**Background**

Builders of small robots and automation need a precision gear reducer between a 60 mm servo motor and a rotating link, pulley or pinion. We want a coaxial helical planetary reducer with a rotating flange as its output, sold without a motor. We expect to sell 1,200 a year. It is a middle-priced product: buyers compare cost, but pay for accuracy.

**Goals**

- Ratio 10:1; output 27 N m rated, and 81 N m in an emergency stop.
- Input 3,000 rpm continuous, 6,000 rpm peak, from servos of 200 to 400 W.
- Output face carries 1,500 N radially or 750 N axially. Bearing life at least 15,000 h at the radial load and 100 rpm mean output speed.
- Output backlash at most 4 arcmin in the precision grade. Units up to 10 arcmin can be sold as a standard grade.
- Torsional stiffness 7 N m per arcmin.
- Noise at most 65 dB(A) at 1 m, at rated speed.

**Constraints**

- Within 95 mm diameter and 95 mm length; at most 1.5 kg.
- Machine side: 64 h7 pilot, 7 mm long; eight M4 screws on 79 mm; mounting face 19.5 mm behind the output face.
- Output: ISO 9409-1 pattern on 31.5 mm, with seven M5 threads, one 5 H7 dowel hole, 40 h7 pilot and 20 H7 recess.
- Motor side: 50 mm pilot, 3 mm high; four M4 screws on 70 mm; plain 14 mm shaft, 30 mm long.
- The motor must be fitted and removed from outside, and a different motor face must be possible without opening the gear room.
- IP65 with the motor fitted; any mounting position; no relubrication.

---

## What the torque does inside

With 3% loss allowed, 27 N m at the output asks 27 / 10 / 0.97 = 2.8 N m at the input. An emergency stop asks 8.4 N m. A 400 W servo at 3,000 rpm gives 1.27 N m, or about 12 N m at the output, so it reaches 27 N m only on its peak torque.

Shared by three planets, the rated load is about 300 N at each mesh and 27,000 / (3 × 15.39) = 585 N on each planet pin. A stop triples both.

## Getting 10:1 into one stage

Ratio 10 needs a ring with nine times the sun's teeth. I take 12, 48 and 108 teeth; sun and ring total 120, so three planets space evenly.

| Choice | Result | Verdict |
|---|---|---|
| Two stages | A second 14.2 mm planet window takes 82.5 mm to 96.7 mm before its cheeks | Too long |
| One stage, module 0.4 | Sun's neck falls to 4.3 mm; about 930 MPa in a stop | Above the core yield of 635 MPa |
| One stage, module 0.6 | Ring's root diameter is 67 mm | The planets cannot enter through the 64 mm pilot |
| One stage, module 0.5 | Neck 5.4 mm, ring root 56.1 mm | Chosen |

At 5.4 mm the neck sees √3 × 16 × 8,350 / (π × 5.4³) = 470 MPa in a stop, before any notch effect. It stays that thin for 2 mm below the teeth, then widens to 7.7 mm at the collar, under the hob's path. A straight neck would leave the reducer at 6.6 N m per arcmin. A profile shift of +0.55 thickens the sun's roots. The planets' tips pass each other by 1.6 mm.

A 13° helix gives an overlap of 10 × sin 13° / (π × 0.5) = 1.4, which helps against noise. It also pushes the sun axially with 3 × 300 × tan 13° = 210 N, and tilts each planet with 300 × tan 13° × 24.6 mm = 1.7 N m. The planets' hubs are therefore 13 mm wide under 10 mm teeth, to make room for longer needles.

## Holding 1,500 N at the face

Two thin angular contact bearings straddle the planets: 45 × 58 × 7 in front and 40 × 52 × 7 behind.

| Arrangement | Highest radial load | Life at 100 rpm |
|---|---|---|
| Face to face | 3,070 N, rear | (5.5 / 3.07)³ million turns = 960 h |
| Back to back | 1,350 N, front | (6.4 / 1.35)³ million turns = 17,800 h |

Back to back, the 40° pressure lines meet the axis 64 mm apart, one beyond the output face. A shim ground in steps of 0.005 mm, between carrier and rear inner ring, sets 300 N of preload. The locknut is tightened solid against it, so nothing is adjusted by feel.

## A carrier closed at both ends

The carrier is one piece with the output flange, with three side windows for the planets. The output threads leave only about 5 mm of pin seat in front. Held there alone, a pin would press its seat edge with about 730 MPa in a stop. Held in both cheeks, it presses with about 60 MPa.

Under the rear bearing the pin holes leave a wall of about 1.6 mm, which a tight pin would swell. They are opened to 6.1 mm under most of it, and the pin grips only the last 2.5 mm before the window.

## Keeping the teeth close

Planet teeth are 0.01 mm thin and the needles have 0.003 mm of play. At the 15.39 mm orbit that is 2.2 + 0.7 arcmin; the sun's end play adds about 0.1. End play counts because a helix turns it into rotation, so both rings of the double-row input bearing are clamped.

Hardened flanks are polished, not ground. Planets are therefore finished 0.01, 0.02 or 0.03 mm thin, and each unit gets the thickest set that turns freely. The thinnest set gives 7.5 arcmin.

## A ring open at both ends

The ring is cut in the housing wall. A separate ring would split a wall of less than 6 mm and add a fit between teeth and bearings. The cutter needs a way out at both ends, but a 52 mm bearing seat in the housing would close the rear. That seat is a separate steel ring, pressed 0.01 mm tight into housing and cover. It centres the two and carries both O-rings.

## Gripping the motor

One M5 screw closes a slit ring on the slit hub. A stop asks 8.4 N m; I estimate slip at 26 N m. A spring pin stops the slack ring from sliding or turning, so its screw stays at the height of the key hole. The sun is pressed into the hub over a hard knurl that cuts its own splines.

## Pieces at 1,200 a year

Bar and block suit this volume; only the thrust washers, 7,200 a year, get a die.

| Piece | Material | Process and what it asks |
|---|---|---|
| Housing | Alloy steel 42CrMo4 | Turned; teeth shaped along the helix with run-out at both ends; ground, nickel plated |
| Carrier | Alloy steel 42CrMo4 | Turned, windows milled, pin holes reamed from the tail; undercuts for grinding |
| Input hub, clamp ring | Alloy steel 42CrMo4 | Turned and slit; hub ground, ring blackened |
| Sun, planets | Case-hardening steel 16MnCr5 | Hobbed, case-hardened, polished; the sun's neck stays below the hob's path |
| Planet sleeves | Bearing steel 100Cr6 | Turned, hardened, ground |
| Rear seat, locknut | Steel C45 | Turned; seat ground |
| Retainer | Steel C45 | Laser cut, countersunk |
| Washers; shim | Spring steel | Stamped; laser cut and ground |
| Rear cover | Aluminium 6061-T6 | Turned, drilled, anodised |
| Motor adapter | Aluminium 6061-T6 | Milled, both pilots bored in one set-up, anodised |

Bearings, needle cages, pins, fluororubber lip seals, O-rings, hub nut, screws, plug and sealing compound are bought. There are no cables. The stage can be driven backwards, so a hanging load needs a brake in the motor.

## Building and servicing it

1. Press the front bearing onto the carrier from its tail; it cannot pass the planets later.
2. Slide in the planet sets and press in their pins.
3. Press the rear seat into the housing. Feed in the carrier from the output end, turning it along the helix.
4. Gauge and fit the shim, then the rear bearing and locknut.
5. Build sun, hub, bearing, seal and clamp into the cover. Add grease, push the cover on and tighten twelve M3 screws.
6. Fit the output seal, the adapter on a thin coat of sealing compound, and the plug.

Four screws release the adapter for another motor face, and the gear room stays shut. The motor goes on the same non-hardening compound as the adapter. A tube has to be packed with each unit, with a note to renew the coat whenever either joint is opened; neither is in the parts list yet. The pins have M4 threads for a puller.

## Check against the brief

| Target | Verdict |
|---|---|
| Ratio 10:1 | Met: 1 + 108 / 12 |
| 27 N m rated | To be tested: sun flanks estimated at 1,400 MPa against 1,500; their life at 3,000 rpm has to be worked out to ISO 6336 before release |
| 81 N m stop | To be tested: neck 470 MPa before notches; sun's teeth are the other doubt, with 3 × 330 = 990 MPa at their roots. The neck's notch factor and the teeth's static strength have to be calculated first |
| 3,000 / 6,000 rpm | To be tested: input seal runs at 6.9 m/s at peak, which its maker must confirm for grease |
| Radial load and life | Met by calculation: 17,800 h against 15,000; only about 6,000 h at a steady 300 rpm |
| 750 N axial | Met: with preload, 0.57 × 1,050 = 600 N equivalent against 5.5 kN on the smaller bearing |
| Backlash | To be tested: 3.0 arcmin precision, 7.5 standard; the share reaching precision grade is unknown |
| Stiffness 7 N m/arcmin | To be tested: about 7.1 on a cautious estimate, a margin of only 1%. With a straight neck it would be 6.6, or 0.1515 arcmin per N m. The widening saves the twist of 2 mm of neck, 2 × 0.0052 = 0.0104, and leaves 0.1411. With so little in hand, the wind-up of every piece must be summed before any release |
| Noise, any mounting position, grease for life | To be tested: noise against 65 dB(A), grease in each position; the grease's life at running heat is still to be worked out |
| IP65 | To be tested: the gear room has lip seals and O-rings, but the adapter's joints with motor and cover have no gasket and rely on sealing compound, which must be renewed whenever they are opened; if spray gets in, both joints need a gasket |
| Size | Met: 86 mm diameter, 82.5 mm long, both within 95 mm |
| Mass | To be weighed: about 1.3 kg estimated |
| Interfaces | Met; four mounting screws lie in line with the adapter's corners and need an angled key in the 39 mm between |
| Motor from outside, other motor faces | Met: key hole and separate adapter |
| Middle price | Not costed: needs quotes for 1,200 a year |

The sun is the tightest piece. Thicker teeth would need a larger ring, and the 64 mm pilot through which the planets enter leaves little room for that.

design.py (build123d, millimetres) builds the pieces and their assembly, and ends with product, the parts list, where each made piece names the folder of its shop programs. Its other words: bodies: what moves as one, the first standing still; joins: how the copies of a body hold; joints: a tree, each at 0 in the pose drawn; flexible: thin and springy; couples: gears, screws, belts and cables; order: each copy with the way it comes from, and how far; show: about six seconds of the product at work; planet: wheels on a carrier; part_of: the larger machine; carries: the load of its use; yearly: how many are made in a year; spec: the ratings, loads, sizes and flows of such a product; lead: screwed in along its way; tools: tool points with their payload. Part 1 of 2:

FILE: design.py
import math
from functools import cache

from build123d import *


# Flange-output helical planetary reducer, size 60, 10:1. It stands on its motor face.
# Motor shaft > clamp ring > hub > knurled press fit > sun > three planets in the fixed ring > needles, sleeves and pins > carrier = output flange.
# A third of the gear room is filled with grease for life. All screws and nuts but the clamp's screw go in with medium threadlocker.

EDGE = 0.3  # broken edges
LEAD_IN = 0.5  # at pilots, seats and shaft ends
PRESS = 0.02  # interference of the dowels and the sun's shank
# No fit between the ring, the carrier and the sun has play, so that each stands within about 0.01 of the others' axis.
PILOT_PRESS = 0.01  # of the rear seat in the housing and in the cover
SEAT_PRESS = 0.005  # at both rings of the three ball bearings: journals k5, bores K5 to K6
PILOT_PLAY = 0.01  # off the cover's spigot in the adapter
RELIEF_W, RELIEF_DEPTH = 2, 0.75  # behind the thread of a bearing's nut
THREAD_CHAMFER = 0.7
UNDERCUT_W, UNDERCUT_DEPTH = 1.1, 0.2  # for the grinding wheel at a shoulder
PITCH = {3: 0.5, 4: 0.7, 5: 0.8}  # ISO 261 coarse threads
CLEARANCE = {3: 3.4, 4: 4.5, 5: 5.5}  # ISO 273 medium holes
TAP_RUN_OUT = 3  # pitches of drilled hole under a thread
DRILL_POINT = 140

# Gears: ratio 1 + 108 / 12 = 10
# Sun at the rated torque: flanks 1400 MPa where its wind-up loads them most, roots 330. Neck in an emergency stop: 470 MPa.
MODULE = 0.5  # normal, DIN 780
PRESSURE_ANGLE = 20
HELIX = 13  # sun left hand, planets and ring right hand
SUN_TEETH = 12
PLANET_TEETH = 48
RING_TEETH = SUN_TEETH + 2 * PLANET_TEETH
PLANETS = 3
SHIFT = 0.55  # plus on the sun, for a thick root; minus on planets and ring
# Planets are finished 1, 2 and 3 times BACKLASH thin and rolled against a master once hard. A unit gets the thickest set that turns without a tight spot.
# Drawn is grade P1, 3 arcmin: teeth 2.2, needles 0.7, the sun's end play 0.1. Units that need a thinner set are grade P2.
BACKLASH = 0.01  # off the planets' teeth
NEEDLE_PLAY = 0.003  # with the pin pressed in; sleeves are matched to the planets' bores
RING_STUB = 0.2 * MODULE  # off the ring's tips, so that they miss the planets' root fillets
TIP_CLEARANCE = 0.25 * MODULE
OVERSIZE = 0.5  # by which a gear's blank stands over the tips, and its toothing over the faces
GEAR_W = 11  # sun and ring
PLANET_FACE = 10
PLANET_HUB_D, PLANET_W = 18, 13  # wider than the teeth, for needles long enough to bear the helix's tilt
RATIO = 1 + RING_TEETH / SUN_TEETH
FACE_MODULE = MODULE / math.cos(math.radians(HELIX))
ORBIT_R = FACE_MODULE * (SUN_TEETH + PLANET_TEETH) / 2
SUN_TIP_D = FACE_MODULE * SUN_TEETH + 2 * MODULE * (1 + SHIFT)
PLANET_TIP_D = FACE_MODULE * PLANET_TEETH + 2 * MODULE * (1 - SHIFT)
RING_TIP_D = FACE_MODULE * RING_TEETH - 2 * MODULE * (1 + SHIFT) + 2 * RING_STUB
RING_ROOT_D = FACE_MODULE * RING_TEETH + 2 * MODULE * (1 - SHIFT) + 2 * TIP_CLEARANCE
SUN_LEAD, PLANET_LEAD, RING_LEAD = (hand * math.pi * FACE_MODULE * teeth / math.tan(math.radians(HELIX)) for hand, teeth in ((-1, SUN_TEETH), (1, PLANET_TEETH), (1, RING_TEETH)))

# Bearings and seals: bore, outside, width
# The flange runs in two angular contact bearings, back to back, whose 40 degree pressure lines meet the axis 64 apart, one beyond its face.
FRONT_BORE, FRONT_OD = 45, 58  # ISO 15 71809
REAR_BORE, REAR_OD = 40, 52  # ISO 15 71808
BEARING_W = 7  # both
# End play of a helical sun is backlash, so both rings of its double-row bearing are clamped.
INPUT_BORE, INPUT_OD, INPUT_W = 20, 32, 10  # ISO 15 3804
INPUT_ROWS = (2.8, 7.2)
NEEDLE_BORE, NEEDLE_OD, NEEDLES = 10, 14, 12  # K 10x14x13
OUTPUT_SEAL_W = 6
OUTPUT_SEAL_SUNK = 1  # below the housing's rim
OUTPUT_SEAL_STEP_D, OUTPUT_SEAL_WELL_D = 48, 45.4  # the two steps in its face
INPUT_SEAL_BORE, INPUT_SEAL_OD, INPUT_SEAL_W = 22, 30, 4
ORING_CORD = 1  # 55 x 1

# Motor adapter; origin in the motor face
ADAPTER_W = 60
ADAPTER_H = 20
ADAPTER_CORNER_D = 80
ADAPTER_BORE = 40  # H7
MOTOR_PILOT_D, MOTOR_PILOT_DEPTH = 50, 5  # 60 mm servo flange, H7
MOTOR_PCD, MOTOR_THREAD, MOTOR_THREAD_DEPTH, MOTOR_SCREWS = 70, 4, 10, 4  # 60 mm servo flange
MOTOR_SHAFT_D, MOTOR_SHAFT_L = 14, 33  # from the motor face
ADAPTER_PCD, ADAPTER_SCREW, ADAPTER_SCREW_L, ADAPTER_SCREWS = 49, 4, 16, 4
ADAPTER_CBORE_D, ADAPTER_CBORE_DEPTH = 7.5, 11
ADAPTER_DOWEL_ANGLE = 45
DOWEL_D, DOWEL_L = 3, 8  # ISO 8734, one clocks the adapter and one the cover
DOWEL_HOLE_DEPTH, DOWEL_PLAY = 5.5, 0.02  # pressed in above, free below
CLAMP_OFFSET, CLAMP_Z = 12, 11.5  # the axis of plug and clamp screw
PLUG_HEAD_D, PLUG_RIM, PLUG_CROWN = 10, 0.5, 0.8
PLUG_HOLE_D, PLUG_L = 8, 5
PLUG_RIB_D, PLUG_RIBS_AT = 8.6, (1.8, 3.4)

# Rear cover; origin in the face that sits on the adapter
COVER_H = 24.5
BODY_D = 68
NECK_D, NECK_H = 56, 10.5
BEAD_D, BEAD_H, BEAD_SLOPE_H = 70, 2, 0.8
COVER_SPIGOT_L = 2.5
COVER_FLOOR = 15.5
COVER_LIP_D, COVER_LIP_T = 26, 0.8  # the input seal stops on it
INPUT_BEARING_AT = 2.5
INPUT_SEAL_AT = COVER_LIP_T - COVER_SPIGOT_L
RETAINER_BORE, RETAINER_D, RETAINER_T = 29.5, 49, 3  # clamps the input bearing's outer ring
RETAINER_NIP = 0.15  # by which that ring stands proud: more than its width may fall short
RETAINER_PCD, RETAINER_SCREW, RETAINER_SCREW_L, RETAINER_SCREWS, RETAINER_ANGLE = 40, 3, 10, 4, 22.5
RETAINER_HEAD_D, RETAINER_SUNK, RETAINER_THREAD_DEPTH = 6.72, 0.1, 8  # ISO 10642
RETAINER_ROOM_D, RETAINER_FLOOR = RETAINER_D + 1, INPUT_BEARING_AT + INPUT_W - RETAINER_NIP
COVER_PCD, COVER_SCREW, COVER_SCREWS = 63, 3, 12
COVER_SCREW_L = 20
COVER_DOWEL_ANGLE = 15
ADAPTER_THREAD_DEPTH = 8.5

# Housing; origin in the face that sits on the cover
HOUSING_H = 35
NOSE_D = 63
PILOT_D, PILOT_L, PILOT_R = 64, 7, 0.3  # h7, blended into the flange
FLANGE_D, FLANGE_T, FLANGE_AT = 86, 4, 14.5
FLANGE_TOP = FLANGE_AT + FLANGE_T
MOUNT_PCD, MOUNT_HOLE_D, MOUNT_HOLES = 79, 4.5, 8
BAND_AT, BAND_W, BAND_DEPTH = 6.5, 3, 0.3  # the relief behind the flange
FRONT_SEAT_AT, FRONT_SHOULDER_D = 19.5, 56.3
COVER_THREAD_DEPTH = 7

# Rear seat; origin as the housing's. It holds the rear bearing and centres the cover, and leaves the ring gear open at both ends for its cutter.
SPIGOT_D, SPIGOT_L = 57, 4
REAR_SHOULDER_D = 50
ORING_GROOVE_D, ORING_GROOVE_W, ORING_GROOVES_AT = 55.4, 1.3, (-2.9, 3.6)  # one in the cover, one in the housing

# Carrier; origin in the output face, which has the ISO 9409-1 31.5 pattern
OUTPUT_D, OUTPUT_PROUD = 40, 3  # h7
RECESS_D, RECESS_DEPTH = 20, 8  # H7
OUTPUT_PCD, OUTPUT_PLACES, OUTPUT_THREAD = 31.5, 8, 5
OUTPUT_THREAD_DEPTH = 7
OUTPUT_DOWEL_D = 5  # H7
OUTPUT_DOWEL_DEPTH = 7
CARRIER_L = 46
COLLAR_D, COLLAR_T = 48, 1.5
CAGE_D = 44
RELIEF_UNDER = 1.5  # how far its thread's relief lies under the rear bearing
CHEEK_D, CHEEK_T = 44.8, 0.8  # the rim under the windows, whose chamfer leads the planets in
SUN_ROOM_D, SUN_ROOM_MOUTH_D = 16, 22  # the chamfer clears the end of the hub's thread
END_ROOM = 1  # of the sun's room beyond the windows
WINDOW_W, WINDOW_R, WINDOW_FLOOR = 26.5, 3.5, 3.5  # the floor is measured from the axis
WINDOW_BELOW = 0.2  # the front bearing
PLANET_FLOAT = 0.2  # more than window, planet and washers stray together
PIN_D, PIN_L, PIN_PRESS = 6, 32, 0.01  # ISO 8735, m6, sorted in steps of 0.002 and paired with the sleeves' bores
PIN_HOLE_D = PIN_D - 0.01  # reamed under size, so that every m6 pin is tight in the carrier
# The pin holes are opened out under the rear journal and the nut's thread, whose thin wall a tight pin would swell out of round.
PIN_RELIEF_D, PIN_SEAT_L = 6.1, 2.5  # the seat is what stays tight in the rear cheek, next to the window
PIN_THREAD, PIN_THREAD_DEPTH = 4, 6  # for a puller
PIN_HOLE_DEPTH, PIN_SUNK = 34, 1.5  # a stepped drift leaves the pin just off the flat floor
WASHER_BORE, WASHER_OD, WASHER_T = 10.1, 17, 0.5
WINDOW_H = PLANET_W + 2 * WASHER_T + PLANET_FLOAT
# The sleeve is the needles' inner raceway. It runs through both washers and keeps a planet's set together on its way into the window.
SLEEVE_L, SLEEVE_EDGE = WINDOW_H - PLANET_FLOAT / 2, 0.15
SLEEVE_D = NEEDLE_BORE - PIN_PRESS * PIN_D / NEEDLE_BORE  # as ground: its pin swells it to the needles' bore
# The locknut is tightened on this shim. It is ground in steps of 0.005 from 0.7 to 0.9 and picked by gauge for 300 N of preload.
SHIM_BORE, SHIM_OD, SHIM_T = 40.2, 44, 0.8

# Locknut; origin in its free face
NUT_THREAD, NUT_PITCH = 40, 1
NUT_D, NUT_H = 48, 5
NUT_BOSS_D, NUT_BOSS_H = 44, 0.4  # bears on the inner ring only
NUT_SLOTS, NUT_SLOT_W, NUT_SLOT_DEPTH = 4, 6, 1.5  # in its face, for a pronged socket
SET_SCREW, SET_SCREW_L, SET_SCREW_AT = 3, 4, 2.3
TIP_D, TIP_L, TIP_OUT = 1.4, 1.5, 0.7  # its brass tip spares the carrier's thread

# Input hub, clamp ring and sun
HUB_BORE = MOTOR_SHAFT_D + 0.025  # F7, still clear of the shaft with the bearing pressed on
HUB_NECK_D, HUB_NECK_PLAY = 17, 0.03
HUB_RAMP_D, HUB_RAMP_L = 19.5, 2.2  # DIN 3760: leads the seal's lip on
HUB_THREAD, HUB_PITCH = 20, 1
HUB_NUT_D, HUB_NUT_H, HUB_NUT_SLOTS, HUB_NUT_SLOT_W, HUB_NUT_SLOT_DEPTH = 27, 3.5, 4, 3, 1.5
HUB_NOSE_D = 13
HUB_L = 38
HUB_SLIT_W, HUB_SLIT_L = 1, 11
CLAMP_D, CLAMP_W, CLAMP_SLIT_W = 34, 11, 1.5
CLAMP_SCREW, CLAMP_SCREW_L = 5, 14
CLAMP_CBORE_D, CLAMP_SEAT = 9, 5  # the seat is measured from the slit's middle
CLAMP_FLAT = 15.3  # from the axis: balances the slit
# Driven flush with the flat, this pin stands in a hole across the hub's slit: the slack ring can neither slide off nor turn.
CLAMP_PIN_D, CLAMP_PIN_L, CLAMP_PIN_HOLE_D = 2, 8, 2.2  # ISO 8752
BALANCE_D, BALANCE_PCD, BALANCE_ANGLE = 3.9, 25.5, 39  # a hole that balances the counterbore
SUN_SHANK_D, SUN_SHANK_L = 8, 10  # its press fit centres it and shuts the hub against the grease
SUN_KNURL_L = 4  # a hard straight knurl under the collar cuts its own splines in the hub, at any angle
SUN_COLLAR_D, SUN_COLLAR_T = 9.5, 1
SUN_NECK_D, SUN_NECK_L = 5.4, 2  # its straight part next to the teeth, just under the roots, for the hob to run out
SUN_NECK_FOOT_D = 7.7  # at the collar: it widens for stiffness, and a hob that clears the collar clears it too
SUN_NECK_R, SUN_TEETH_R = 0.5, 0.5  # its fillets at the collar and at the teeth

# Heights above the motor face
COVER_Z = ADAPTER_H
HOUSING_Z = COVER_Z + COVER_H
OUTPUT_Z = HOUSING_Z + HOUSING_H + OUTPUT_PROUD
FRONT_BEARING_Z = HOUSING_Z + FRONT_SEAT_AT
MESH_Z = FRONT_BEARING_Z - WINDOW_BELOW - WINDOW_H / 2
REAR_BEARING_Z = MESH_Z - WINDOW_H / 2 - CHEEK_T - SHIM_T - BEARING_W
INPUT_BEARING_Z = COVER_Z + INPUT_BEARING_AT
RETAINER_Z = INPUT_BEARING_Z + INPUT_W
NUT_Z = REAR_BEARING_Z - NUT_H
HUB_Z = CLAMP_Z - CLAMP_W / 2 - LEAD_IN
SUN_Z = HUB_Z + HUB_L

# Stations on the housing, the carrier, the hub and the sun, each from its own origin
RING_AT = MESH_Z - GEAR_W / 2 - HOUSING_Z  # the ring gear is cut in the wall
REAR_SHOULDER_AT = REAR_BEARING_Z + BEARING_W - HOUSING_Z
COLLAR_AT = FRONT_BEARING_Z + BEARING_W - OUTPUT_Z
WINDOW_AT = MESH_Z - OUTPUT_Z
WINDOW_BOTTOM, WINDOW_TOP = WINDOW_AT - WINDOW_H / 2, WINDOW_AT + WINDOW_H / 2
CHEEK_AT = WINDOW_BOTTOM - CHEEK_T
JOURNAL_AT = REAR_BEARING_Z + RELIEF_UNDER - OUTPUT_Z
SUN_ROOM_DEPTH = CARRIER_L + WINDOW_TOP + END_ROOM
PIN_RELIEF_DEPTH = CARRIER_L + WINDOW_BOTTOM - PIN_SEAT_L
HUB_COLLAR_AT = CLAMP_Z + CLAMP_W / 2 - HUB_Z
HUB_SEAT_AT = INPUT_BEARING_Z - HUB_Z
HUB_RELIEF_AT = HUB_SEAT_AT + INPUT_W - RELIEF_W
HUB_NOSE_AT = HUB_SEAT_AT + INPUT_W + HUB_NUT_H + THREAD_CHAMFER
HUB_BORE_DEPTH = MOTOR_SHAFT_L - HUB_Z
SUN_TEETH_AT = MESH_Z - GEAR_W / 2 - SUN_Z


def polar(radius, angle):
    return radius * math.cos(math.radians(angle)), radius * math.sin(math.radians(angle))


def circle_places(pcd, count, start=0):
    return [polar(pcd / 2, start + 360 * k / count) for k in range(count)]


def chamfered(corners):
    """An outline of (diameter, z) or (diameter, z, chamfer) corners, as (radius, z) points."""
    plain, points = [Vector(c[0] / 2, c[1]) for c in corners], []
    for k, (corner, here) in enumerate(zip(corners, plain)):
        neighbours = (plain[k - 1], plain[(k + 1) % len(plain)])
        points += [here + (other - here).normalized() * corner[2] for other in neighbours] if len(corner) > 2 else [here]
    return [(p.X, p.Y) for p in points]


def half_section(*corners):
    """The sketch that a round piece is revolved from."""
    with BuildSketch(Plane.XZ) as section:
        with BuildLine():
            Polyline(*chamfered(corners), close=True)
        make_face()
    return section.sketch


def undercut(d, shoulder, way, bore=False):
    """The corners of a grinding undercut, from a seat that lies on the side way of its shoulder."""
    floor = d + 2 * UNDERCUT_DEPTH * (1 if bore else -1)
    return [(d, shoulder + way * UNDERCUT_W), (floor, shoulder + way * UNDERCUT_W), (floor, shoulder)]


def ring_section(bore, outside, width, edge=EDGE, start=0):
    return half_section((bore, start, edge), (outside, start, edge), (outside, start + width, edge), (bore, start + width, edge))


def tap_drill(thread):
    return thread - PITCH[thread]


def tap_drill_depth(thread, depth):
    return depth + TAP_RUN_OUT * PITCH[thread]


def point_length(d):
    return d / 2 / math.tan(math.radians(DRILL_POINT / 2))


@cache
def blind_hole(d, depth, mouth=EDGE):
    """A drilled hole from z = 0 down, with its chamfer and the drill's point."""
    with BuildPart() as hole:
        revolve(half_section((0, 0), (d + 2 * mouth, 0), (d, -mouth), (d, -depth), (0, -depth - point_length(d))), Axis.Z)
    return hole.part


@cache
def tapped_hole(thread, depth):
    """A blind thread from z = 0 down, at its major diameter, over the rest of the drilled hole."""
    core, floor = tap_drill(thread), -tap_drill_depth(thread, depth)
    with BuildPart() as hole:
        revolve(half_section((0, 0), (thread, 0), (thread, -depth), (core, -depth), (core, floor), (0, floor - point_length(core))), Axis.Z)
    return hole.part


def from_below(z, places):
    """Places on a face that looks down."""
    return [Location((x, y, z), (180, 0, 0)) for x, y in places]


def half_tooth(teeth, shift, r, thinning=0.0):
    """The angle from the middle of a tooth to its involute flank at the radius r."""
    pitch_r = FACE_MODULE * teeth / 2
    face_angle = math.atan(math.tan(math.radians(PRESSURE_ANGLE)) / math.cos(math.radians(HELIX)))
    thickness = FACE_MODULE * (math.pi / 2 + 2 * shift * math.tan(math.radians(PRESSURE_ANGLE))) - thinning
    roll = math.acos(min(pitch_r * math.cos(face_angle) / r, 1))
    return math.degrees(thickness / (2 * pitch_r) + math.tan(face_angle) - face_angle - math.tan(roll) + roll)


def tooth_section(teeth, shift, thinning=0.0, inner=False):
    """Involute teeth with round roots, one of them on +x. For an inner gear it is the room inside the teeth."""
    pitch_r = FACE_MODULE * teeth / 2
    low, high = pitch_r + MODULE * (shift - 1) + (RING_STUB if inner else 0), pitch_r + MODULE * (shift + 1)
    crest, root = (high + TIP_CLEARANCE, low) if inner else (high, low - TIP_CLEARANCE)
    flank = [(r, half_tooth(teeth, shift, r, thinning)) for r in (low + (high - low) * k / 6 for k in range(7))]
    step, edges = 360 / teeth, []
    for middle in (k * step for k in range(teeth)):
        rising = [polar(r, middle - half) for r, half in flank]
        falling = [polar(r, middle + half) for r, half in reversed(flank)]
        edges += [Edge.make_spline([Vector(p) for p in rising]), Edge.make_three_point_arc(rising[-1], polar(crest, middle), falling[0]),
                  Edge.make_spline([Vector(p) for p in falling]), Edge.make_three_point_arc(falling[-1], polar(root, middle + step / 2), polar(low, middle + step - flank[0][1]))]
    return Face(Wire(edges))


def helical(section, middle, width, lead, turn=0.0):
    """The section twisted along its helix; at the height middle it stands turned by turn."""
    twist = 360 * width / lead
    start = section.moved(Location((0, 0, middle - width / 2), (0, 0, turn - twist / 2)))
    return Solid.extrude_linear_with_rotation(start, (0, 0, middle - width / 2), (0, 0, width), twist)


MOUNT_PLACES = circle_places(MOUNT_PCD, MOUNT_HOLES)
COVER_PLACES = circle_places(COVER_PCD, COVER_SCREWS)
ADAPTER_PLACES = circle_places(ADAPTER_PCD, ADAPTER_SCREWS)
RETAINER_PLACES = circle_places(RETAINER_PCD, RETAINER_SCREWS, RETAINER_ANGLE)
MOTOR_PLACES = circle_places(MOTOR_PCD, MOTOR_SCREWS, 45)
OUTPUT_DOWEL_PLACE, *OUTPUT_THREAD_PLACES = circle_places(OUTPUT_PCD, OUTPUT_PLACES)
PLANET_ANGLES = [360 * k / PLANETS for k in range(PLANETS)]
PLANET_PLACES = [polar(ORBIT_R, angle) for angle in PLANET_ANGLES]
COVER_DOWEL_PLACE = polar(COVER_PCD / 2, COVER_DOWEL_ANGLE)
ADAPTER_DOWEL_PLACE = polar(ADAPTER_PCD / 2, ADAPTER_DOWEL_ANGLE)
BALANCE_PLACE = polar(BALANCE_PCD / 2, BALANCE_ANGLE)
SET_SCREW_PLACE = Location((NUT_THREAD / 2, 0, NUT_Z + SET_SCREW_AT), (0, 90, 0))
PLUG_PLACE = Location((-ADAPTER_W / 2, -CLAMP_OFFSET, CLAMP_Z), (0, -90, 0))


def make_housing():
    rear_d, front_d, band_d = SPIGOT_D - PILOT_PRESS, FRONT_OD - SEAT_PRESS, BODY_D - 2 * BAND_DEPTH
    blank_d = RING_TIP_D - 2 * OVERSIZE
    with BuildPart() as housing:
        revolve(half_section(
            (rear_d, 0, LEAD_IN), (BODY_D, 0),
            (BODY_D, BAND_AT), (band_d, BAND_AT), (band_d, BAND_AT + BAND_W), (BODY_D, BAND_AT + BAND_W),
            (BODY_D, FLANGE_AT), (FLANGE_D, FLANGE_AT, EDGE), (FLANGE_D, FLANGE_TOP, EDGE),
            (PILOT_D, FLANGE_TOP), (PILOT_D, FLANGE_TOP + PILOT_L), (NOSE_D, FLANGE_TOP + PILOT_L + LEAD_IN), (NOSE_D, HOUSING_H, LEAD_IN),
            (front_d, HOUSING_H, EDGE), *undercut(front_d, FRONT_SEAT_AT, 1, bore=True), (FRONT_SHOULDER_D, FRONT_SEAT_AT), (FRONT_SHOULDER_D, RING_AT + GEAR_W),
            (blank_d, RING_AT + GEAR_W, OVERSIZE + EDGE), (blank_d, RING_AT), *reversed(undercut(rear_d, RING_AT, -1, bore=True))), Axis.Z)
        fillet(housing.edges().filter_by(GeomType.CIRCLE).filter_by_position(Axis.Z, FLANGE_TOP, FLANGE_TOP).sort_by(SortBy.RADIUS)[0], PILOT_R)
        with Locations(*[(x, y, FLANGE_TOP) for x, y in MOUNT_PLACES]):
            Hole(MOUNT_HOLE_D / 2, FLANGE_T)
        with Locations(*from_below(0, COVER_PLACES)):
            add(tapped_hole(COVER_SCREW, COVER_THREAD_DEPTH), mode=Mode.SUBTRACT)
        with Locations(*from_below(0, [COVER_DOWEL_PLACE])):
            add(blind_hole(DOWEL_D - PRESS, DOWEL_HOLE_DEPTH), mode=Mode.SUBTRACT)
        add(helical(tooth_section(RING_TEETH, -SHIFT, inner=True), RING_AT + GEAR_W / 2, GEAR_W + OVERSIZE, RING_LEAD, 180 / RING_TEETH), mode=Mode.SUBTRACT)
    return housing.part


def make_rear_seat():
    grooves = [corner for z in ORING_GROOVES_AT for corner in ((SPIGOT_D, z), (ORING_GROOVE_D, z), (ORING_GROOVE_D, z + ORING_GROOVE_W), (SPIGOT_D, z + ORING_GROOVE_W))]
    seat_d = REAR_OD - SEAT_PRESS
    with BuildPart() as seat:
        revolve(half_section(
            (seat_d, -SPIGOT_L, EDGE), (SPIGOT_D, -SPIGOT_L, LEAD_IN), *grooves, (SPIGOT_D, RING_AT, EDGE),
            (REAR_SHOULDER_D, RING_AT), (REAR_SHOULDER_D, REAR_SHOULDER_AT), *reversed(undercut(seat_d, REAR_SHOULDER_AT, -1, bore=True))), Axis.Z)
    return seat.part


def make_carrier():
    front_d, rear_d, relief_d, relief_at = FRONT_BORE + SEAT_PRESS, REAR_BORE + SEAT_PRESS, NUT_THREAD - 2 * RELIEF_DEPTH, JOURNAL_AT - RELIEF_W
    with BuildPart() as carrier:
        revolve(half_section(
            (0, -RECESS_DEPTH), (RECESS_D, -RECESS_DEPTH, LEAD_IN), (RECESS_D, 0, EDGE), (OUTPUT_D, 0, EDGE),
            *undercut(OUTPUT_D, COLLAR_AT + COLLAR_T, 1), (COLLAR_D, COLLAR_AT + COLLAR_T, EDGE), (COLLAR_D, COLLAR_AT),
            *reversed(undercut(front_d, COLLAR_AT, -1)), (front_d, WINDOW_TOP + (front_d - CAGE_D) / 2), (CAGE_D, WINDOW_TOP),
            (CAGE_D, WINDOW_BOTTOM), (CHEEK_D, WINDOW_BOTTOM - (CHEEK_D - CAGE_D) / 2), (CHEEK_D, CHEEK_AT),
            *reversed(undercut(rear_d, CHEEK_AT, -1)), (rear_d, JOURNAL_AT, EDGE), (relief_d, JOURNAL_AT), (relief_d, relief_at),
            (NUT_THREAD, relief_at), (NUT_THREAD, -CARRIER_L, THREAD_CHAMFER),
            (SUN_ROOM_D, -CARRIER_L, (SUN_ROOM_MOUTH_D - SUN_ROOM_D) / 2), (SUN_ROOM_D, SUN_ROOM_DEPTH - CARRIER_L), (0, SUN_ROOM_DEPTH - CARRIER_L)), Axis.Z)
        for angle in PLANET_ANGLES:
            with BuildSketch(Plane((*polar(WINDOW_FLOOR, angle), WINDOW_AT), x_dir=polar(1, angle + 90), z_dir=polar(1, angle))):
                RectangleRounded(WINDOW_W, WINDOW_H, WINDOW_R)
            extrude(amount=CAGE_D / 2, mode=Mode.SUBTRACT)
        with Locations(*from_below(-CARRIER_L, PLANET_PLACES)):
            CounterSinkHole(PIN_RELIEF_D / 2, PIN_RELIEF_D / 2 + EDGE, PIN_RELIEF_DEPTH, 90)
            Hole(PIN_HOLE_D / 2, PIN_HOLE_DEPTH)
        with Locations(*OUTPUT_THREAD_PLACES):
            add(tapped_hole(OUTPUT_THREAD, OUTPUT_THREAD_DEPTH), mode=Mode.SUBTRACT)
        with Locations(OUTPUT_DOWEL_PLACE):
            add(blind_hole(OUTPUT_DOWEL_D, OUTPUT_DOWEL_DEPTH, LEAD_IN), mode=Mode.SUBTRACT)
    return carrier.part


def make_planet():
    half, face, blank_d = PLANET_W / 2, PLANET_FACE / 2, PLANET_TIP_D + 2 * OVERSIZE
    with BuildPart() as planet:
        revolve(half_section(
            (NEEDLE_OD, -half, EDGE), (PLANET_HUB_D, -half, EDGE), (PLANET_HUB_D, -face), (blank_d, -face, OVERSIZE + EDGE),
            (blank_d, face, OVERSIZE + EDGE), (PLANET_HUB_D, face), (PLANET_HUB_D, half, EDGE), (NEEDLE_OD, half, EDGE)), Axis.Z)
        add(helical(tooth_section(PLANET_TEETH, -SHIFT, BACKLASH), 0, PLANET_W + OVERSIZE, PLANET_LEAD, 180 / PLANET_TEETH), mode=Mode.INTERSECT)
    return planet.part


def make_sun():
    shank_d, top, blank_d = SUN_SHANK_D + PRESS, SUN_TEETH_AT + GEAR_W, SUN_TIP_D + 2 * OVERSIZE
    with BuildPart() as gaps:
        with Locations((0, 0, top - GEAR_W / 2)):
            Cylinder(blank_d / 2 + OVERSIZE, GEAR_W + 2 * SUN_TEETH_R)
        add(helical(tooth_section(SUN_TEETH, SHIFT), top - GEAR_W / 2, GEAR_W + 2 * SUN_TEETH_R + OVERSIZE, SUN_LEAD), mode=Mode.SUBTRACT)
    with BuildPart() as sun:
        revolve(half_section(
            (0, -SUN_SHANK_L), (shank_d, -SUN_SHANK_L, LEAD_IN), *undercut(shank_d, 0, -1), (SUN_COLLAR_D, 0), (SUN_COLLAR_D, SUN_COLLAR_T, EDGE),
            (SUN_NECK_FOOT_D, SUN_COLLAR_T), (SUN_NECK_D, SUN_TEETH_AT - SUN_NECK_L), (SUN_NECK_D, SUN_TEETH_AT), (blank_d, SUN_TEETH_AT), (blank_d, top, OVERSIZE + EDGE), (0, top)), Axis.Z)
        for z, radius in ((SUN_COLLAR_T, SUN_NECK_R), (SUN_TEETH_AT, SUN_TEETH_R)):
            fillet(sun.edges().filter_by(GeomType.CIRCLE).filter_by_position(Axis.Z, z, z).sort_by(SortBy.RADIUS)[0], radius)
        add(gaps.part, mode=Mode.SUBTRACT)
    return sun.part


def make_planet_sleeve():
    half = SLEEVE_L / 2
    with BuildPart() as sleeve:
        revolve(half_section((PIN_D, -half, LEAD_IN), (SLEEVE_D, -half, SLEEVE_EDGE), (SLEEVE_D, half, SLEEVE_EDGE), (PIN_D, half, LEAD_IN)), Axis.Z)
    return sleeve.part


def make_thrust_washer():
    with BuildPart() as washer:
        with BuildSketch():
            Circle(WASHER_OD / 2)
            Circle(WASHER_BORE / 2, mode=Mode.SUBTRACT)
        extrude(amount=WASHER_T)
    return washer.part


def make_bearing_shim():
    with BuildPart() as shim:
        with BuildSketch():
            Circle(SHIM_OD / 2)
            Circle(SHIM_BORE / 2, mode=Mode.SUBTRACT)
        extrude(amount=SHIM_T)
    return shim.part


def make_locknut():
    with BuildPart() as nut:
        revolve(half_section((NUT_THREAD, 0), (NUT_D, 0, EDGE), (NUT_D, NUT_H - NUT_BOSS_H, EDGE), (NUT_BOSS_D, NUT_H - NUT_BOSS_H), (NUT_BOSS_D, NUT_H), (NUT_THREAD, NUT_H)), Axis.Z)
        with BuildSketch():
            with PolarLocations(NUT_THREAD / 2, NUT_SLOTS, 180 / NUT_SLOTS):
                Rectangle(NUT_D / 2, NUT_SLOT_W)
        extrude(amount=NUT_SLOT_DEPTH, mode=Mode.SUBTRACT)
        with BuildSketch(Plane.YZ):
            with Locations((0, SET_SCREW_AT)):
                Circle(SET_SCREW / 2)
        extrude(amount=NUT_D, mode=Mode.SUBTRACT)
    return nut.part


def make_input_hub():
    neck_d, seat_d, relief_d, thread_at = HUB_NECK_D - HUB_NECK_PLAY, INPUT_BORE + SEAT_PRESS, HUB_THREAD - 2 * RELIEF_DEPTH, HUB_RELIEF_AT + RELIEF_W
    with BuildPart() as hub:
        revolve(half_section(
            (HUB_BORE, 0, EDGE), (neck_d, 0, EDGE), (neck_d, HUB_COLLAR_AT), (HUB_RAMP_D, HUB_COLLAR_AT), (INPUT_SEAL_BORE, HUB_COLLAR_AT + HUB_RAMP_L), (INPUT_SEAL_BORE, HUB_SEAT_AT),
            *reversed(undercut(seat_d, HUB_SEAT_AT, 1)), (seat_d, HUB_RELIEF_AT, EDGE), (relief_d, HUB_RELIEF_AT), (relief_d, thread_at),
            (HUB_THREAD, thread_at), (HUB_THREAD, HUB_NOSE_AT, THREAD_CHAMFER), (HUB_NOSE_D, HUB_NOSE_AT), (HUB_NOSE_D, HUB_L, EDGE),
            (SUN_SHANK_D, HUB_L, EDGE), (SUN_SHANK_D, HUB_BORE_DEPTH), (HUB_BORE, HUB_BORE_DEPTH, LEAD_IN)), Axis.Z)
        with Locations(Plane.XZ * Location((0, CLAMP_Z - HUB_Z))):
            Hole(CLAMP_PIN_HOLE_D / 2)
        Box(HUB_SLIT_W, 2 * HUB_NECK_D, HUB_SLIT_L, align=(Align.CENTER, Align.CENTER, Align.MIN), mode=Mode.SUBTRACT)
    return hub.part


def make_clamp_ring():
    with BuildPart() as ring:
        revolve(ring_section(HUB_NECK_D, CLAMP_D, CLAMP_W, LEAD_IN, -CLAMP_W / 2), Axis.Z)
        Box(CLAMP_SLIT_W, CLAMP_D, CLAMP_W, align=(Align.CENTER, Align.MAX, Align.CENTER), mode=Mode.SUBTRACT)
        for d, start, way in ((CLAMP_SCREW, 0, 1), (CLEARANCE[CLAMP_SCREW], 0, -1), (CLAMP_CBORE_D, -CLAMP_SEAT, -1)):
            with BuildSketch(Plane.YZ.offset(start)):
                with Locations((-CLAMP_OFFSET, 0)):
                    Circle(d / 2)
            extrude(amount=way * CLAMP_D, mode=Mode.SUBTRACT)
        with Locations((0, CLAMP_FLAT)):
            Box(CLAMP_D, CLAMP_D, CLAMP_W, align=(Align.CENTER, Align.MIN, Align.CENTER), mode=Mode.SUBTRACT)
        with BuildSketch(Plane.XZ):
            Circle(CLAMP_PIN_D / 2)
        extrude(amount=-CLAMP_FLAT, mode=Mode.SUBTRACT)
        with Locations(BALANCE_PLACE):
            Hole(BALANCE_D / 2)
    return ring.part


def make_retainer():
    with BuildPart() as retainer:
        with BuildSketch():
            Circle(RETAINER_D / 2)
            Circle(RETAINER_BORE / 2, mode=Mode.SUBTRACT)
        extrude(amount=RETAINER_T)
        with Locations(*[(x, y, RETAINER_T) for x, y in RETAINER_PLACES]):
            CounterSinkHole(CLEARANCE[RETAINER_SCREW] / 2, RETAINER_HEAD_D / 2 + RETAINER_SUNK, counter_sink_angle=90)
    return retainer.part


def make_rear_cover():
    spigot_d, pilot_d, seat_d = ADAPTER_BORE - PILOT_PLAY, SPIGOT_D - PILOT_PRESS, INPUT_OD - SEAT_PRESS
    with BuildPart() as cover:
        revolve(half_section(
            (COVER_LIP_D, -COVER_SPIGOT_L), (spigot_d, -COVER_SPIGOT_L, LEAD_IN), (spigot_d, 0), (NECK_D, 0, LEAD_IN), (NECK_D, NECK_H),
            (BEAD_D, NECK_H), (BEAD_D, NECK_H + BEAD_H), (BODY_D, NECK_H + BEAD_H + BEAD_SLOPE_H), (BODY_D, COVER_H),
            (pilot_d, COVER_H, LEAD_IN), (pilot_d, COVER_FLOOR), (RETAINER_ROOM_D, COVER_FLOOR, EDGE), (RETAINER_ROOM_D, RETAINER_FLOOR),
            (seat_d, RETAINER_FLOOR, LEAD_IN), (seat_d, INPUT_BEARING_AT), (INPUT_SEAL_OD, INPUT_BEARING_AT, EDGE), (INPUT_SEAL_OD, INPUT_SEAL_AT), (COVER_LIP_D, INPUT_SEAL_AT)), Axis.Z)
        with Locations(*[(x, y, RETAINER_FLOOR) for x, y in RETAINER_PLACES]):
            add(tapped_hole(RETAINER_SCREW, RETAINER_THREAD_DEPTH), mode=Mode.SUBTRACT)
        with Locations(*[(x, y, COVER_H) for x, y in COVER_PLACES]):
            Hole(CLEARANCE[COVER_SCREW] / 2)
        with Locations((*COVER_DOWEL_PLACE, COVER_H)):
            add(blind_hole(DOWEL_D + DOWEL_PLAY, DOWEL_HOLE_DEPTH), mode=Mode.SUBTRACT)
        with Locations(*from_below(0, ADAPTER_PLACES)):
            add(tapped_hole(ADAPTER_SCREW, ADAPTER_THREAD_DEPTH), mode=Mode.SUBTRACT)
        with Locations(*from_below(0, [ADAPTER_DOWEL_PLACE])):
            add(blind_hole(DOWEL_D - PRESS, DOWEL_HOLE_DEPTH), mode=Mode.SUBTRACT)
    return cover.part


def make_motor_adapter():
    with BuildPart() as adapter:
        with BuildSketch():
            Rectangle(ADAPTER_W, ADAPTER_W)
            Circle(ADAPTER_CORNER_D / 2, mode=Mode.INTERSECT)
        extrude(amount=ADAPTER_H)
        revolve(half_section(
            (0, 0), (MOTOR_PILOT_D + 2 * LEAD_IN, 0), (MOTOR_PILOT_D, LEAD_IN), (MOTOR_PILOT_D, MOTOR_PILOT_DEPTH), (ADAPTER_BORE, MOTOR_PILOT_DEPTH),
            (ADAPTER_BORE, ADAPTER_H - LEAD_IN), (ADAPTER_BORE + 2 * LEAD_IN, ADAPTER_H), (0, ADAPTER_H)), Axis.Z, mode=Mode.SUBTRACT)
        with Locations(*from_below(0, ADAPTER_PLACES)):
            CounterBoreHole(CLEARANCE[ADAPTER_SCREW] / 2, ADAPTER_CBORE_D / 2, ADAPTER_CBORE_DEPTH)
        with Locations(*from_below(0, MOTOR_PLACES)):
            add(tapped_hole(MOTOR_THREAD, MOTOR_THREAD_DEPTH), mode=Mode.SUBTRACT)
        with Locations((*ADAPTER_DOWEL_PLACE, ADAPTER_H)):
            add(blind_hole(DOWEL_D + DOWEL_PLAY, DOWEL_HOLE_DEPTH), mode=Mode.SUBTRACT)
        with Locations(PLUG_PLACE):
            CounterSinkHole(PLUG_HOLE_D / 2, PLUG_HOLE_D / 2 + EDGE, ADAPTER_W / 2, 90)
    return adapter.part


# Bought parts

def ball_size(bore, outside):
    return 0.3 * (outside - bore)


def bearing_ring(bore, outside, outer, width=BEARING_W, rows=(BEARING_W / 2,), low=0):
    """One ring of an angular contact ball bearing, with its races; low is the side, 1 above or -1 below, on which its shoulder is cut down."""
    middle, ball = (bore + outside) / 2, ball_size(bore, outside)
    with BuildPart() as ring:
        revolve(ring_section(*((middle + 0.6 * ball, outside) if outer else (bore, middle - 0.6 * ball)), width), Axis.Z)
        with Locations(*[(0, 0, z) for z in rows]):
            Torus(middle / 2, 0.51 * ball, mode=Mode.SUBTRACT)
        if low:
            with BuildSketch(Plane.XY.offset(width / 2)):
                Circle(middle / 2 + 0.45 * ball)
            extrude(amount=low * width, mode=Mode.SUBTRACT)
    return ring.part


def bearing_balls(bore, outside, rows=(BEARING_W / 2,)):
    """Its balls in their cage."""
    middle, ball = (bore + outside) / 2, ball_size(bore, outside)
    with BuildPart() as balls:
        with BuildSketch(Plane.XZ):
            with Locations((middle / 2, (rows[0] + rows[-1]) / 2 + 0.2 * ball)):
                Rectangle(0.35 * ball, rows[-1] - rows[0] + 0.8 * ball)
        revolve(axis=Axis.Z)
        with Locations(*[(0, 0, z) for z in rows]):
            with PolarLocations(middle / 2, round(2.4 * middle / ball)):
                Sphere(ball / 2)
    return balls.part


def make_front_outer_ring():
    return bearing_ring(FRONT_BORE, FRONT_OD, True, low=1)


def make_front_inner_ring():
    return bearing_ring(FRONT_BORE, FRONT_OD, False)


def make_front_balls():
    return bearing_balls(FRONT_BORE, FRONT_OD)


def make_rear_outer_ring():
    return bearing_ring(REAR_BORE, REAR_OD, True, low=-1)


def make_rear_inner_ring():
    return bearing_ring(REAR_BORE, REAR_OD, False)


def make_rear_balls():
    return bearing_balls(REAR_BORE, REAR_OD)


def make_input_outer_ring():
    return bearing_ring(INPUT_BORE, INPUT_OD, True, INPUT_W, INPUT_ROWS)


def make_input_inner_ring():
    return bearing_ring(INPUT_BORE, INPUT_OD, False, INPUT_W, INPUT_ROWS)


def make_input_balls():
    return bearing_balls(INPUT_BORE, INPUT_OD, INPUT_ROWS)


def make_needle_cage():
    middle, needle, width = (NEEDLE_BORE + NEEDLE_OD) / 4, (NEEDLE_OD - NEEDLE_BORE) / 2, PLANET_W - PLANET_FLOAT
    with BuildPart() as cage:
        Cylinder(middle + 0.3 * needle, width)
        Hole(middle - 0.3 * needle)
        with PolarLocations(middle, NEEDLES):
            Cylinder(needle / 2 - NEEDLE_PLAY / 4, width - 2)
    return cage.part


def make_planet_pin():
    """A pull dowel; the puller's thread is at z = 0."""
    # The fine groove that lets the air out of the blind hole is left off
    d, lead = PIN_D + PIN_PRESS, 1.2
    with BuildPart() as pin:
        revolve(half_section((0, 0), (d, 0, EDGE), (d, PIN_L - lead), (d - 2 * lead * math.tan(math.radians(15)), PIN_L), (0, PIN_L)), Axis.Z)
        with Locations(*from_below(0, [(0, 0)])):
            add(tapped_hole(PIN_THREAD, PIN_THREAD_DEPTH), mode=Mode.SUBTRACT)
    return pin.part


def make_output_seal():
    """Its face is at z = 0; a dust lip, and below it the main lip with its garter spring."""
    d, outside, w = OUTPUT_D, FRONT_OD, OUTPUT_SEAL_W
    with BuildPart() as seal:
        revolve(half_section(
            (outside, 0, 0.4), (OUTPUT_SEAL_STEP_D, 0), (OUTPUT_SEAL_STEP_D - 0.6, -0.3), (OUTPUT_SEAL_WELL_D, -0.3, EDGE), (OUTPUT_SEAL_WELL_D, -1.7),
            (d, -1.4), (d, -1.8), (d + 2.4, -2.5), (d, -4.3), (d + 2.2, -5.5), (d + 4.6, -5.5), (d + 4.6, -3.2), (d + 7, -2.2),
            (outside - 3, -2.2), (outside - 3, -w), (outside, -w, LEAD_IN)), Axis.Z)
        with Locations((0, 0, -4.2)):
            Torus(d / 2 + 2.4, 0.6)
    return seal.part


def make_input_seal():
    """Its air side is at z = 0; the lip faces the grease."""
    d, outside, w = INPUT_SEAL_BORE, INPUT_SEAL_OD, INPUT_SEAL_W
    with BuildPart() as seal:
        revolve(half_section(
            (outside, 0, 0.4), (outside, w, EDGE), (outside - 2.2, w), (outside - 2.2, 1.2), (d + 3.4, 1.2), (d + 2, w - 0.4),
            (d + 1, w - 0.4), (d, w - 1.2), (d + 1.6, 1), (d + 2, 0)), Axis.Z)
    return seal.part


def make_o_ring():
    with BuildPart() as ring:
        Torus((ORING_GROOVE_D + SPIGOT_D) / 4, ORING_CORD / 2)
    return ring.part


def make_hub_nut():
    """It bears on z = 0."""
    with BuildPart() as nut:
        revolve(half_section((HUB_THREAD, 0), (HUB_NUT_D, 0, EDGE), (HUB_NUT_D, HUB_NUT_H, EDGE), (HUB_THREAD, HUB_NUT_H)), Axis.Z)
        with BuildSketch():
            with PolarLocations(HUB_NUT_D / 2, HUB_NUT_SLOTS):
                Rectangle(2 * HUB_NUT_SLOT_DEPTH, HUB_NUT_SLOT_W)
        extrude(amount=HUB_NUT_H, mode=Mode.SUBTRACT)
    return nut.part


def make_retainer_screw():
    """ISO 10642; the top of the head is at z = 0."""
    d, length, key = RETAINER_SCREW, RETAINER_SCREW_L, 2
    with BuildPart() as screw:
        revolve(half_section((0, -length), (d, -length, 0.1 * d), (d, (d - RETAINER_HEAD_D) / 2), (RETAINER_HEAD_D, 0), (0, 0)), Axis.Z)
        with BuildSketch():
            RegularPolygon(key / 2, 6, major_radius=False)
        extrude(amount=-0.4 * d, mode=Mode.SUBTRACT)
    return screw.part


def socket_screw(thread, length):
    """ISO 4762; the head bears on z = 0."""
    head, key = {3: (5.5, 2.5), 4: (7, 3), 5: (8.5, 4)}[thread]
    with BuildPart() as screw:
        revolve(half_section((0, -length), (thread, -length, 0.12 * thread), (thread, 0), (head, 0), (head, thread, 0.08 * thread), (0, thread)), Axis.Z)
        with BuildSketch(Plane.XY.offset(thread)):
            RegularPolygon(key / 2, 6, major_radius=False)
        extrude(amount=-0.55 * thread, mode=Mode.SUBTRACT)
    return screw.part


def make_cover_screw():
    return socket_screw(COVER_SCREW, COVER_SCREW_L)


def make_adapter_screw():
    return socket_screw(ADAPTER_SCREW, ADAPTER_SCREW_L)


def make_clamp_screw():
    return socket_screw(CLAMP_SCREW, CLAMP_SCREW_L)


def make_set_screw():
    with BuildPart() as screw:
        revolve(half_section((0, TIP_L), (TIP_D, TIP_L), (TIP_D, TIP_OUT), (SET_SCREW, TIP_OUT, EDGE), (SET_SCREW, SET_SCREW_L, EDGE), (0, SET_SCREW_L)), Axis.Z)
        with BuildSketch(Plane.XY.offset(SET_SCREW_L)):
            RegularPolygon(SET_SCREW / 4, 6, major_radius=False)
        extrude(amount=-0.4 * SET_SCREW, mode=Mode.SUBTRACT)
    return screw.part


def make_set_screw_tip():
    with BuildPart() as tip:
        revolve(half_section((0, 0), (TIP_D, 0, 0.08 * TIP_D), (TIP_D, TIP_L), (0, TIP_L)), Axis.Z)
    return tip.part


def make_clamp_pin():
    """A slotted spring pin, from z = 0 down."""
    wall, taper, slot = 0.4, 0.35, 0.25
    with BuildPart() as pin:
        with Locations((0, 0, -CLAMP_PIN_L / 2)):
            Cylinder(CLAMP_PIN_D / 2, CLAMP_PIN_L)
            chamfer(pin.edges().filter_by(GeomType.CIRCLE), taper, wall / 2)
            Cylinder(CLAMP_PIN_D / 2 - wall, CLAMP_PIN_L, mode=Mode.SUBTRACT)
            Box(slot, CLAMP_PIN_D, CLAMP_PIN_L, align=(Align.CENTER, Align.MAX, Align.CENTER), mode=Mode.SUBTRACT)
    return pin.part


def make_dowel():
    """The end with the lead is at z = 0."""
    end_d = DOWEL_D - 2 * LEAD_IN * math.tan(math.radians(15))
    with BuildPart() as pin:
        revolve(half_section((0, 0), (end_d, 0), (DOWEL_D, LEAD_IN), (DOWEL_D, DOWEL_L), (0, DOWEL_L)), Axis.Z)
        fillet(pin.edges().filter_by(GeomType.CIRCLE).sort_by(Axis.Z)[-1], 0.08 * DOWEL_D)
    return pin.part


def make_access_plug():
    """The head's underside is at z = 0; two round ribs on the hollow shank grip the hole."""
    shank_r, rib_r = PLUG_HOLE_D / 2, 0.5
    with BuildPart() as plug:
        with BuildSketch(Plane.XZ):
            with BuildLine():
                Polyline((0, PLUG_RIM + PLUG_CROWN), (0, -1), (shank_r - 1.2, -1), (shank_r - 1.2, -PLUG_L), (shank_r - LEAD_IN, -PLUG_L),
                         (shank_r, 1 - PLUG_L), (shank_r, 0), (PLUG_HEAD_D / 2, 0), (PLUG_HEAD_D / 2, PLUG_RIM))
                TangentArc((0, PLUG_RIM + PLUG_CROWN), (PLUG_HEAD_D / 2, PLUG_RIM), tangent=(1, 0))
            make_face()
            with Locations(*[(PLUG_RIB_D / 2 - rib_r, -depth) for depth in PLUG_RIBS_AT]):
                Circle(rib_r)
        revolve(axis=Axis.Z)
    return plug.part


def at(z):
    return Location((0, 0, z))


def on_planets(z):
    return [Location((x, y, z), (0, 0, angle)) for (x, y), angle in zip(PLANET_PLACES, PLANET_ANGLES)]

if __name__ == "__main__":
    planet, pin, sleeve, needles, washer = make_planet(), make_planet_pin(), make_planet_sleeve(), make_needle_cage(), make_thrust_washer()
    cover_screw, adapter_screw, retainer_screw, dowel, o_ring = make_cover_screw(), make_adapter_screw(), make_retainer_screw(), make_dowel(), make_o_ring()
    assembly = Compound(children=[
        at(HOUSING_Z) * make_housing(),  # Housing-1
        at(HOUSING_Z) * make_rear_seat(),  # Rear seat-1
        at(COVER_Z) * make_rear_cover(),  # Rear cover-1
        at(0) * make_motor_adapter(),  # Motor adapter-1
        at(OUTPUT_Z) * make_carrier(),  # Carrier-1
        *[place * planet for place in on_planets(MESH_Z)],  # Planet
        *[place * needles for place in on_planets(MESH_Z)],  # Needle cage
        *[place * sleeve for place in on_planets(MESH_Z)],  # Planet sleeve
        *[place * pin for place in on_planets(OUTPUT_Z - CARRIER_L + PIN_SUNK)],  # Planet pin
        *[place * washer for z in (MESH_Z - WINDOW_H / 2, MESH_Z + WINDOW_H / 2 - WASHER_T) for place in on_planets(z)],  # Thrust washer
        at(FRONT_BEARING_Z) * make_front_outer_ring(),  # Front outer ring-1
        at(FRONT_BEARING_Z) * make_front_balls(),  # Front balls-1
        at(FRONT_BEARING_Z) * make_front_inner_ring(),  # Front inner ring-1
        at(REAR_BEARING_Z + BEARING_W) * make_bearing_shim(),  # Bearing shim-1
        at(REAR_BEARING_Z) * make_rear_outer_ring(),  # Rear outer ring-1
        at(REAR_BEARING_Z) * make_rear_balls(),  # Rear balls-1
        at(REAR_BEARING_Z) * make_rear_inner_ring(),  # Rear inner ring-1
        at(NUT_Z) * make_locknut(),  # Locknut-1
        SET_SCREW_PLACE * make_set_screw(),  # Set screw-1
        SET_SCREW_PLACE * make_set_screw_tip(),  # Set screw tip-1
        at(HOUSING_Z + HOUSING_H - OUTPUT_SEAL_SUNK) * make_output_seal(),  # Output seal-1
        at(SUN_Z) * make_sun(),  # Sun-1
        at(HUB_Z) * make_input_hub(),  # Input hub-1
        at(INPUT_BEARING_Z) * make_input_outer_ring(),  # Input outer ring-1
        at(INPUT_BEARING_Z) * make_input_balls(),  # Input balls-1
        at(INPUT_BEARING_Z) * make_input_inner_ring(),  # Input inner ring-1
        at(RETAINER_Z) * make_hub_nut(),  # Hub nut-1
        at(RETAINER_Z) * make_retainer(),  # Retainer-1
        *[Location((x, y, RETAINER_Z + RETAINER_T - RETAINER_SUNK)) * retainer_screw for x, y in RETAINER_PLACES],  # Retainer screw
        at(COVER_Z + INPUT_SEAL_AT) * make_input_seal(),  # Input seal-1
        at(CLAMP_Z) * make_clamp_ring(),  # Clamp ring-1
        Location((-CLAMP_SEAT, -CLAMP_OFFSET, CLAMP_Z), (0, -90, 0)) * make_clamp_screw(),  # Clamp screw-1
        Location((0, CLAMP_FLAT, CLAMP_Z), (-90, 0, 0)) * make_clamp_pin(),  # Clamp pin-1
        *[at(HOUSING_Z + z + ORING_GROOVE_W / 2) * o_ring for z in ORING_GROOVES_AT],  # O-ring
        Location((*COVER_DOWEL_PLACE, HOUSING_Z + DOWEL_L / 2), (180, 0, 0)) * dowel,  # Dowel-1
        *[place * cover_screw for place in from_below(COVER_Z + NECK_H, COVER_PLACES)],  # Cover screw
        Location((*ADAPTER_DOWEL_PLACE, COVER_Z + DOWEL_L / 2), (180, 0, 0)) * dowel,  # Dowel-2
        *[place * adapter_screw for place in from_below(ADAPTER_CBORE_DEPTH, ADAPTER_PLACES)],  # Adapter screw
        PLUG_PLACE * make_access_plug(),  # Access plug-1
    ])


def copies(name, count):
    return [f"{name}-{k + 1}" for k in range(count)]


def bearing(place):
    return [f"{place} outer ring-1", f"{place} balls-1", f"{place} inner ring-1"]


def bearing_pieces(place, name, grams):
    return {f"{place} {part}": {"bought": name, "material": "bearing steel", "finish": "ground steel", "grams": round(share * grams, 1)}
            for part, share in (("outer ring", 0.46), ("balls", 0.14), ("inner ring", 0.40))}


def thread(male, d, pitch, start, end):
    return {"male": male, "d": d, "pitch": pitch, "from": [0, 0, start], "to": [0, 0, end]}


UP, DOWN = [0, 0, 1], [0, 0, -1]
NUMBERS = range(1, PLANETS + 1)
PLANET_RATIO = -(1 - 1 / RATIO) * SUN_TEETH / PLANET_TEETH  # turns on its pin for one of the input
SET_SCREW_NAME = f"set screw with brass tip M{SET_SCREW} x {SET_SCREW_L}, socket 1.5"
RATED_NM, EFFICIENCY, RADIAL_N, AXIAL_N = 27, 0.97, 1500, 750
STOP_NM = 3 * RATED_NM  # in an emergency stop

# No motor, brake, encoder or cable is sold with the reducer: they belong to the servo that is clamped in the hub.
product = {
    "name": "Flange-output helical planetary reducer, size 60, 10:1",
    "yearly": 1200,
    "part_of": "servo axis",
    "pieces": {
        # Pilot, flange face, seats and teeth are bare. The teeth see 310 MPa, which 30 HRC bears; they are shaped one by one, not skived and nitrided
        "Housing": {"folder": "housing", "material": "alloy steel 42CrMo4", "finish": "#b9a584 nickel"},
        "Rear seat": {"folder": "rear_seat", "material": "steel C45", "finish": "ground steel"},
        "Rear cover": {"folder": "rear_cover", "material": "aluminium 6061-T6", "finish": "#1e1e20 anodised"},
        "Motor adapter": {"folder": "motor_adapter", "material": "aluminium 6061-T6", "finish": "#1e1e20 anodised"},
        "Carrier": {"folder": "carrier", "material": "alloy steel 42CrMo4", "finish": "ground steel",
                    "threads": [thread(True, NUT_THREAD, NUT_PITCH, -CARRIER_L, JOURNAL_AT - RELIEF_W)]},
        # Their flanks are polished, not ground, once hard; bore and shank are then ground true to the teeth
        "Planet": {"folder": "planet", "material": "case-hardening steel 16MnCr5", "finish": "steel"},
        "Sun": {"folder": "sun", "material": "case-hardening steel 16MnCr5", "finish": "steel"},
        "Planet sleeve": {"folder": "planet_sleeve", "material": "bearing steel 100Cr6", "finish": "ground steel"},
        "Thrust washer": {"folder": "thrust_washer", "material": "spring steel", "finish": "steel"},
        "Bearing shim": {"folder": "bearing_shim", "material": "spring steel", "finish": "ground steel"},
        "Retainer": {"folder": "retainer", "material": "steel C45", "finish": "steel"},
        "Locknut": {"folder": "locknut", "material": "steel C45", "finish": "blackened steel", "threads": [thread(False, NUT_THREAD, NUT_PITCH, 0, NUT_H)]},
        "Input hub": {"folder": "input_hub", "material": "alloy steel 42CrMo4", "finish": "ground steel",
                      "threads": [thread(True, HUB_THREAD, HUB_PITCH, HUB_RELIEF_AT + RELIEF_W, HUB_NOSE_AT)]},
        "Clamp ring": {"folder": "clamp_ring", "material": "alloy steel 42CrMo4", "finish": "blackened steel"},
        **bearing_pieces("Front", "thin section angular contact ball bearing 71809-B P5, 45 x 58 x 7, 40 degrees, 6.4 kN", 40),
        **bearing_pieces("Rear", "thin section angular contact ball bearing 71808-B P5, 40 x 52 x 7, 40 degrees, 5.5 kN", 32),
        **bearing_pieces("Input", "double-row angular contact ball bearing 3804-B P5, 20 x 32 x 10, 25 degrees, 5.8 kN", 22),
        "Needle cage": {"bought": "needle roller bearing, cage assembly K 10 x 14 x 13, 8 kN", "material": "bearing steel", "finish": "bright steel", "grams": 4.6},
        "Planet pin": {"bought": f"hardened pull dowel {PIN_D} m6 x {PIN_L} with thread M{PIN_THREAD} and air groove, ISO 8735", "material": "hardened steel, 60 HRC",
                       "finish": "ground steel", "grams": 6.2},
        "Output seal": {"bought": "rotary shaft seal 40 x 58 x 6, type AS, FKM", "material": "rubber FKM", "finish": "#5e2a28 rubber", "grams": 16},
        "Input seal": {"bought": "rotary shaft seal 22 x 30 x 4, springless for grease, FKM", "material": "rubber FKM", "finish": "#5e2a28 rubber", "grams": 3},
        "O-ring": {"bought": "ORING 55x1", "material": "rubber NBR"},
        "Hub nut": {"bought": f"slotted lock nut M{HUB_THREAD}x{HUB_PITCH}, {HUB_NUT_SLOTS} slots, {HUB_NUT_D} x {HUB_NUT_H}, steel", "material": "steel", "finish": "blackened steel",
                    "grams": 6.5, "threads": [thread(False, HUB_THREAD, HUB_PITCH, 0, HUB_NUT_H)]},
        "Clamp pin": {"bought": f"slotted spring pin ISO 8752 {CLAMP_PIN_D} x {CLAMP_PIN_L}, heavy duty, 2.82 kN", "material": "spring steel",
                      "finish": "oiled spring steel", "grams": 0.12, "flexible": True},
        "Dowel": {"bought": f"hardened dowel pin {DOWEL_D} m6 x {DOWEL_L}, steel, ISO 8734", "material": "hardened steel, 60 HRC", "finish": "ground steel", "grams": 0.44},
        "Cover screw": {"bought": f"ISO4762 M{COVER_SCREW}x{COVER_SCREW_L}", "finish": "blackened steel"},
        "Adapter screw": {"bought": f"ISO4762 M{ADAPTER_SCREW}x{ADAPTER_SCREW_L}", "finish": "blackened steel"},
        "Retainer screw": {"bought": f"ISO10642 M{RETAINER_SCREW}x{RETAINER_SCREW_L}", "finish": "blackened steel"},
        "Clamp screw": {"bought": f"ISO4762 M{CLAMP_SCREW}x{CLAMP_SCREW_L}", "finish": "blackened steel"},
        "Set screw": {"bought": SET_SCREW_NAME, "material": "steel, 45H", "finish": "black steel", "grams": 0.12,
                      "threads": [thread(True, SET_SCREW, PITCH[SET_SCREW], TIP_OUT, SET_SCREW_L)]},
        "Set screw tip": {"bought": SET_SCREW_NAME, "material": "brass", "finish": "brass", "grams": 0.02},
        "Access plug": {"bought": "ribbed rubber push-in plug for a hole of 8 mm, domed head 10", "material": "rubber NBR", "finish": "black rubber", "grams": 0.3},
    },
    "bodies": {
        "frame": ["Housing-1"],
        "input": ["Input hub-1", "Sun-1", "Input inner ring-1", "Hub nut-1", "Clamp ring-1", "Clamp screw-1", "Clamp pin-1"],
        "carrier": ["Carrier-1", "Front inner ring-1", "Bearing shim-1", "Rear inner ring-1", "Locknut-1", "Set screw-1", "Set screw tip-1",
                    *copies("Planet pin", PLANETS), *copies("Planet sleeve", PLANETS), *copies("Needle cage", PLANETS), *copies("Thrust washer", 2 * PLANETS)],
        **{f"planet {n}": [f"Planet-{n}"] for n in NUMBERS},
    },
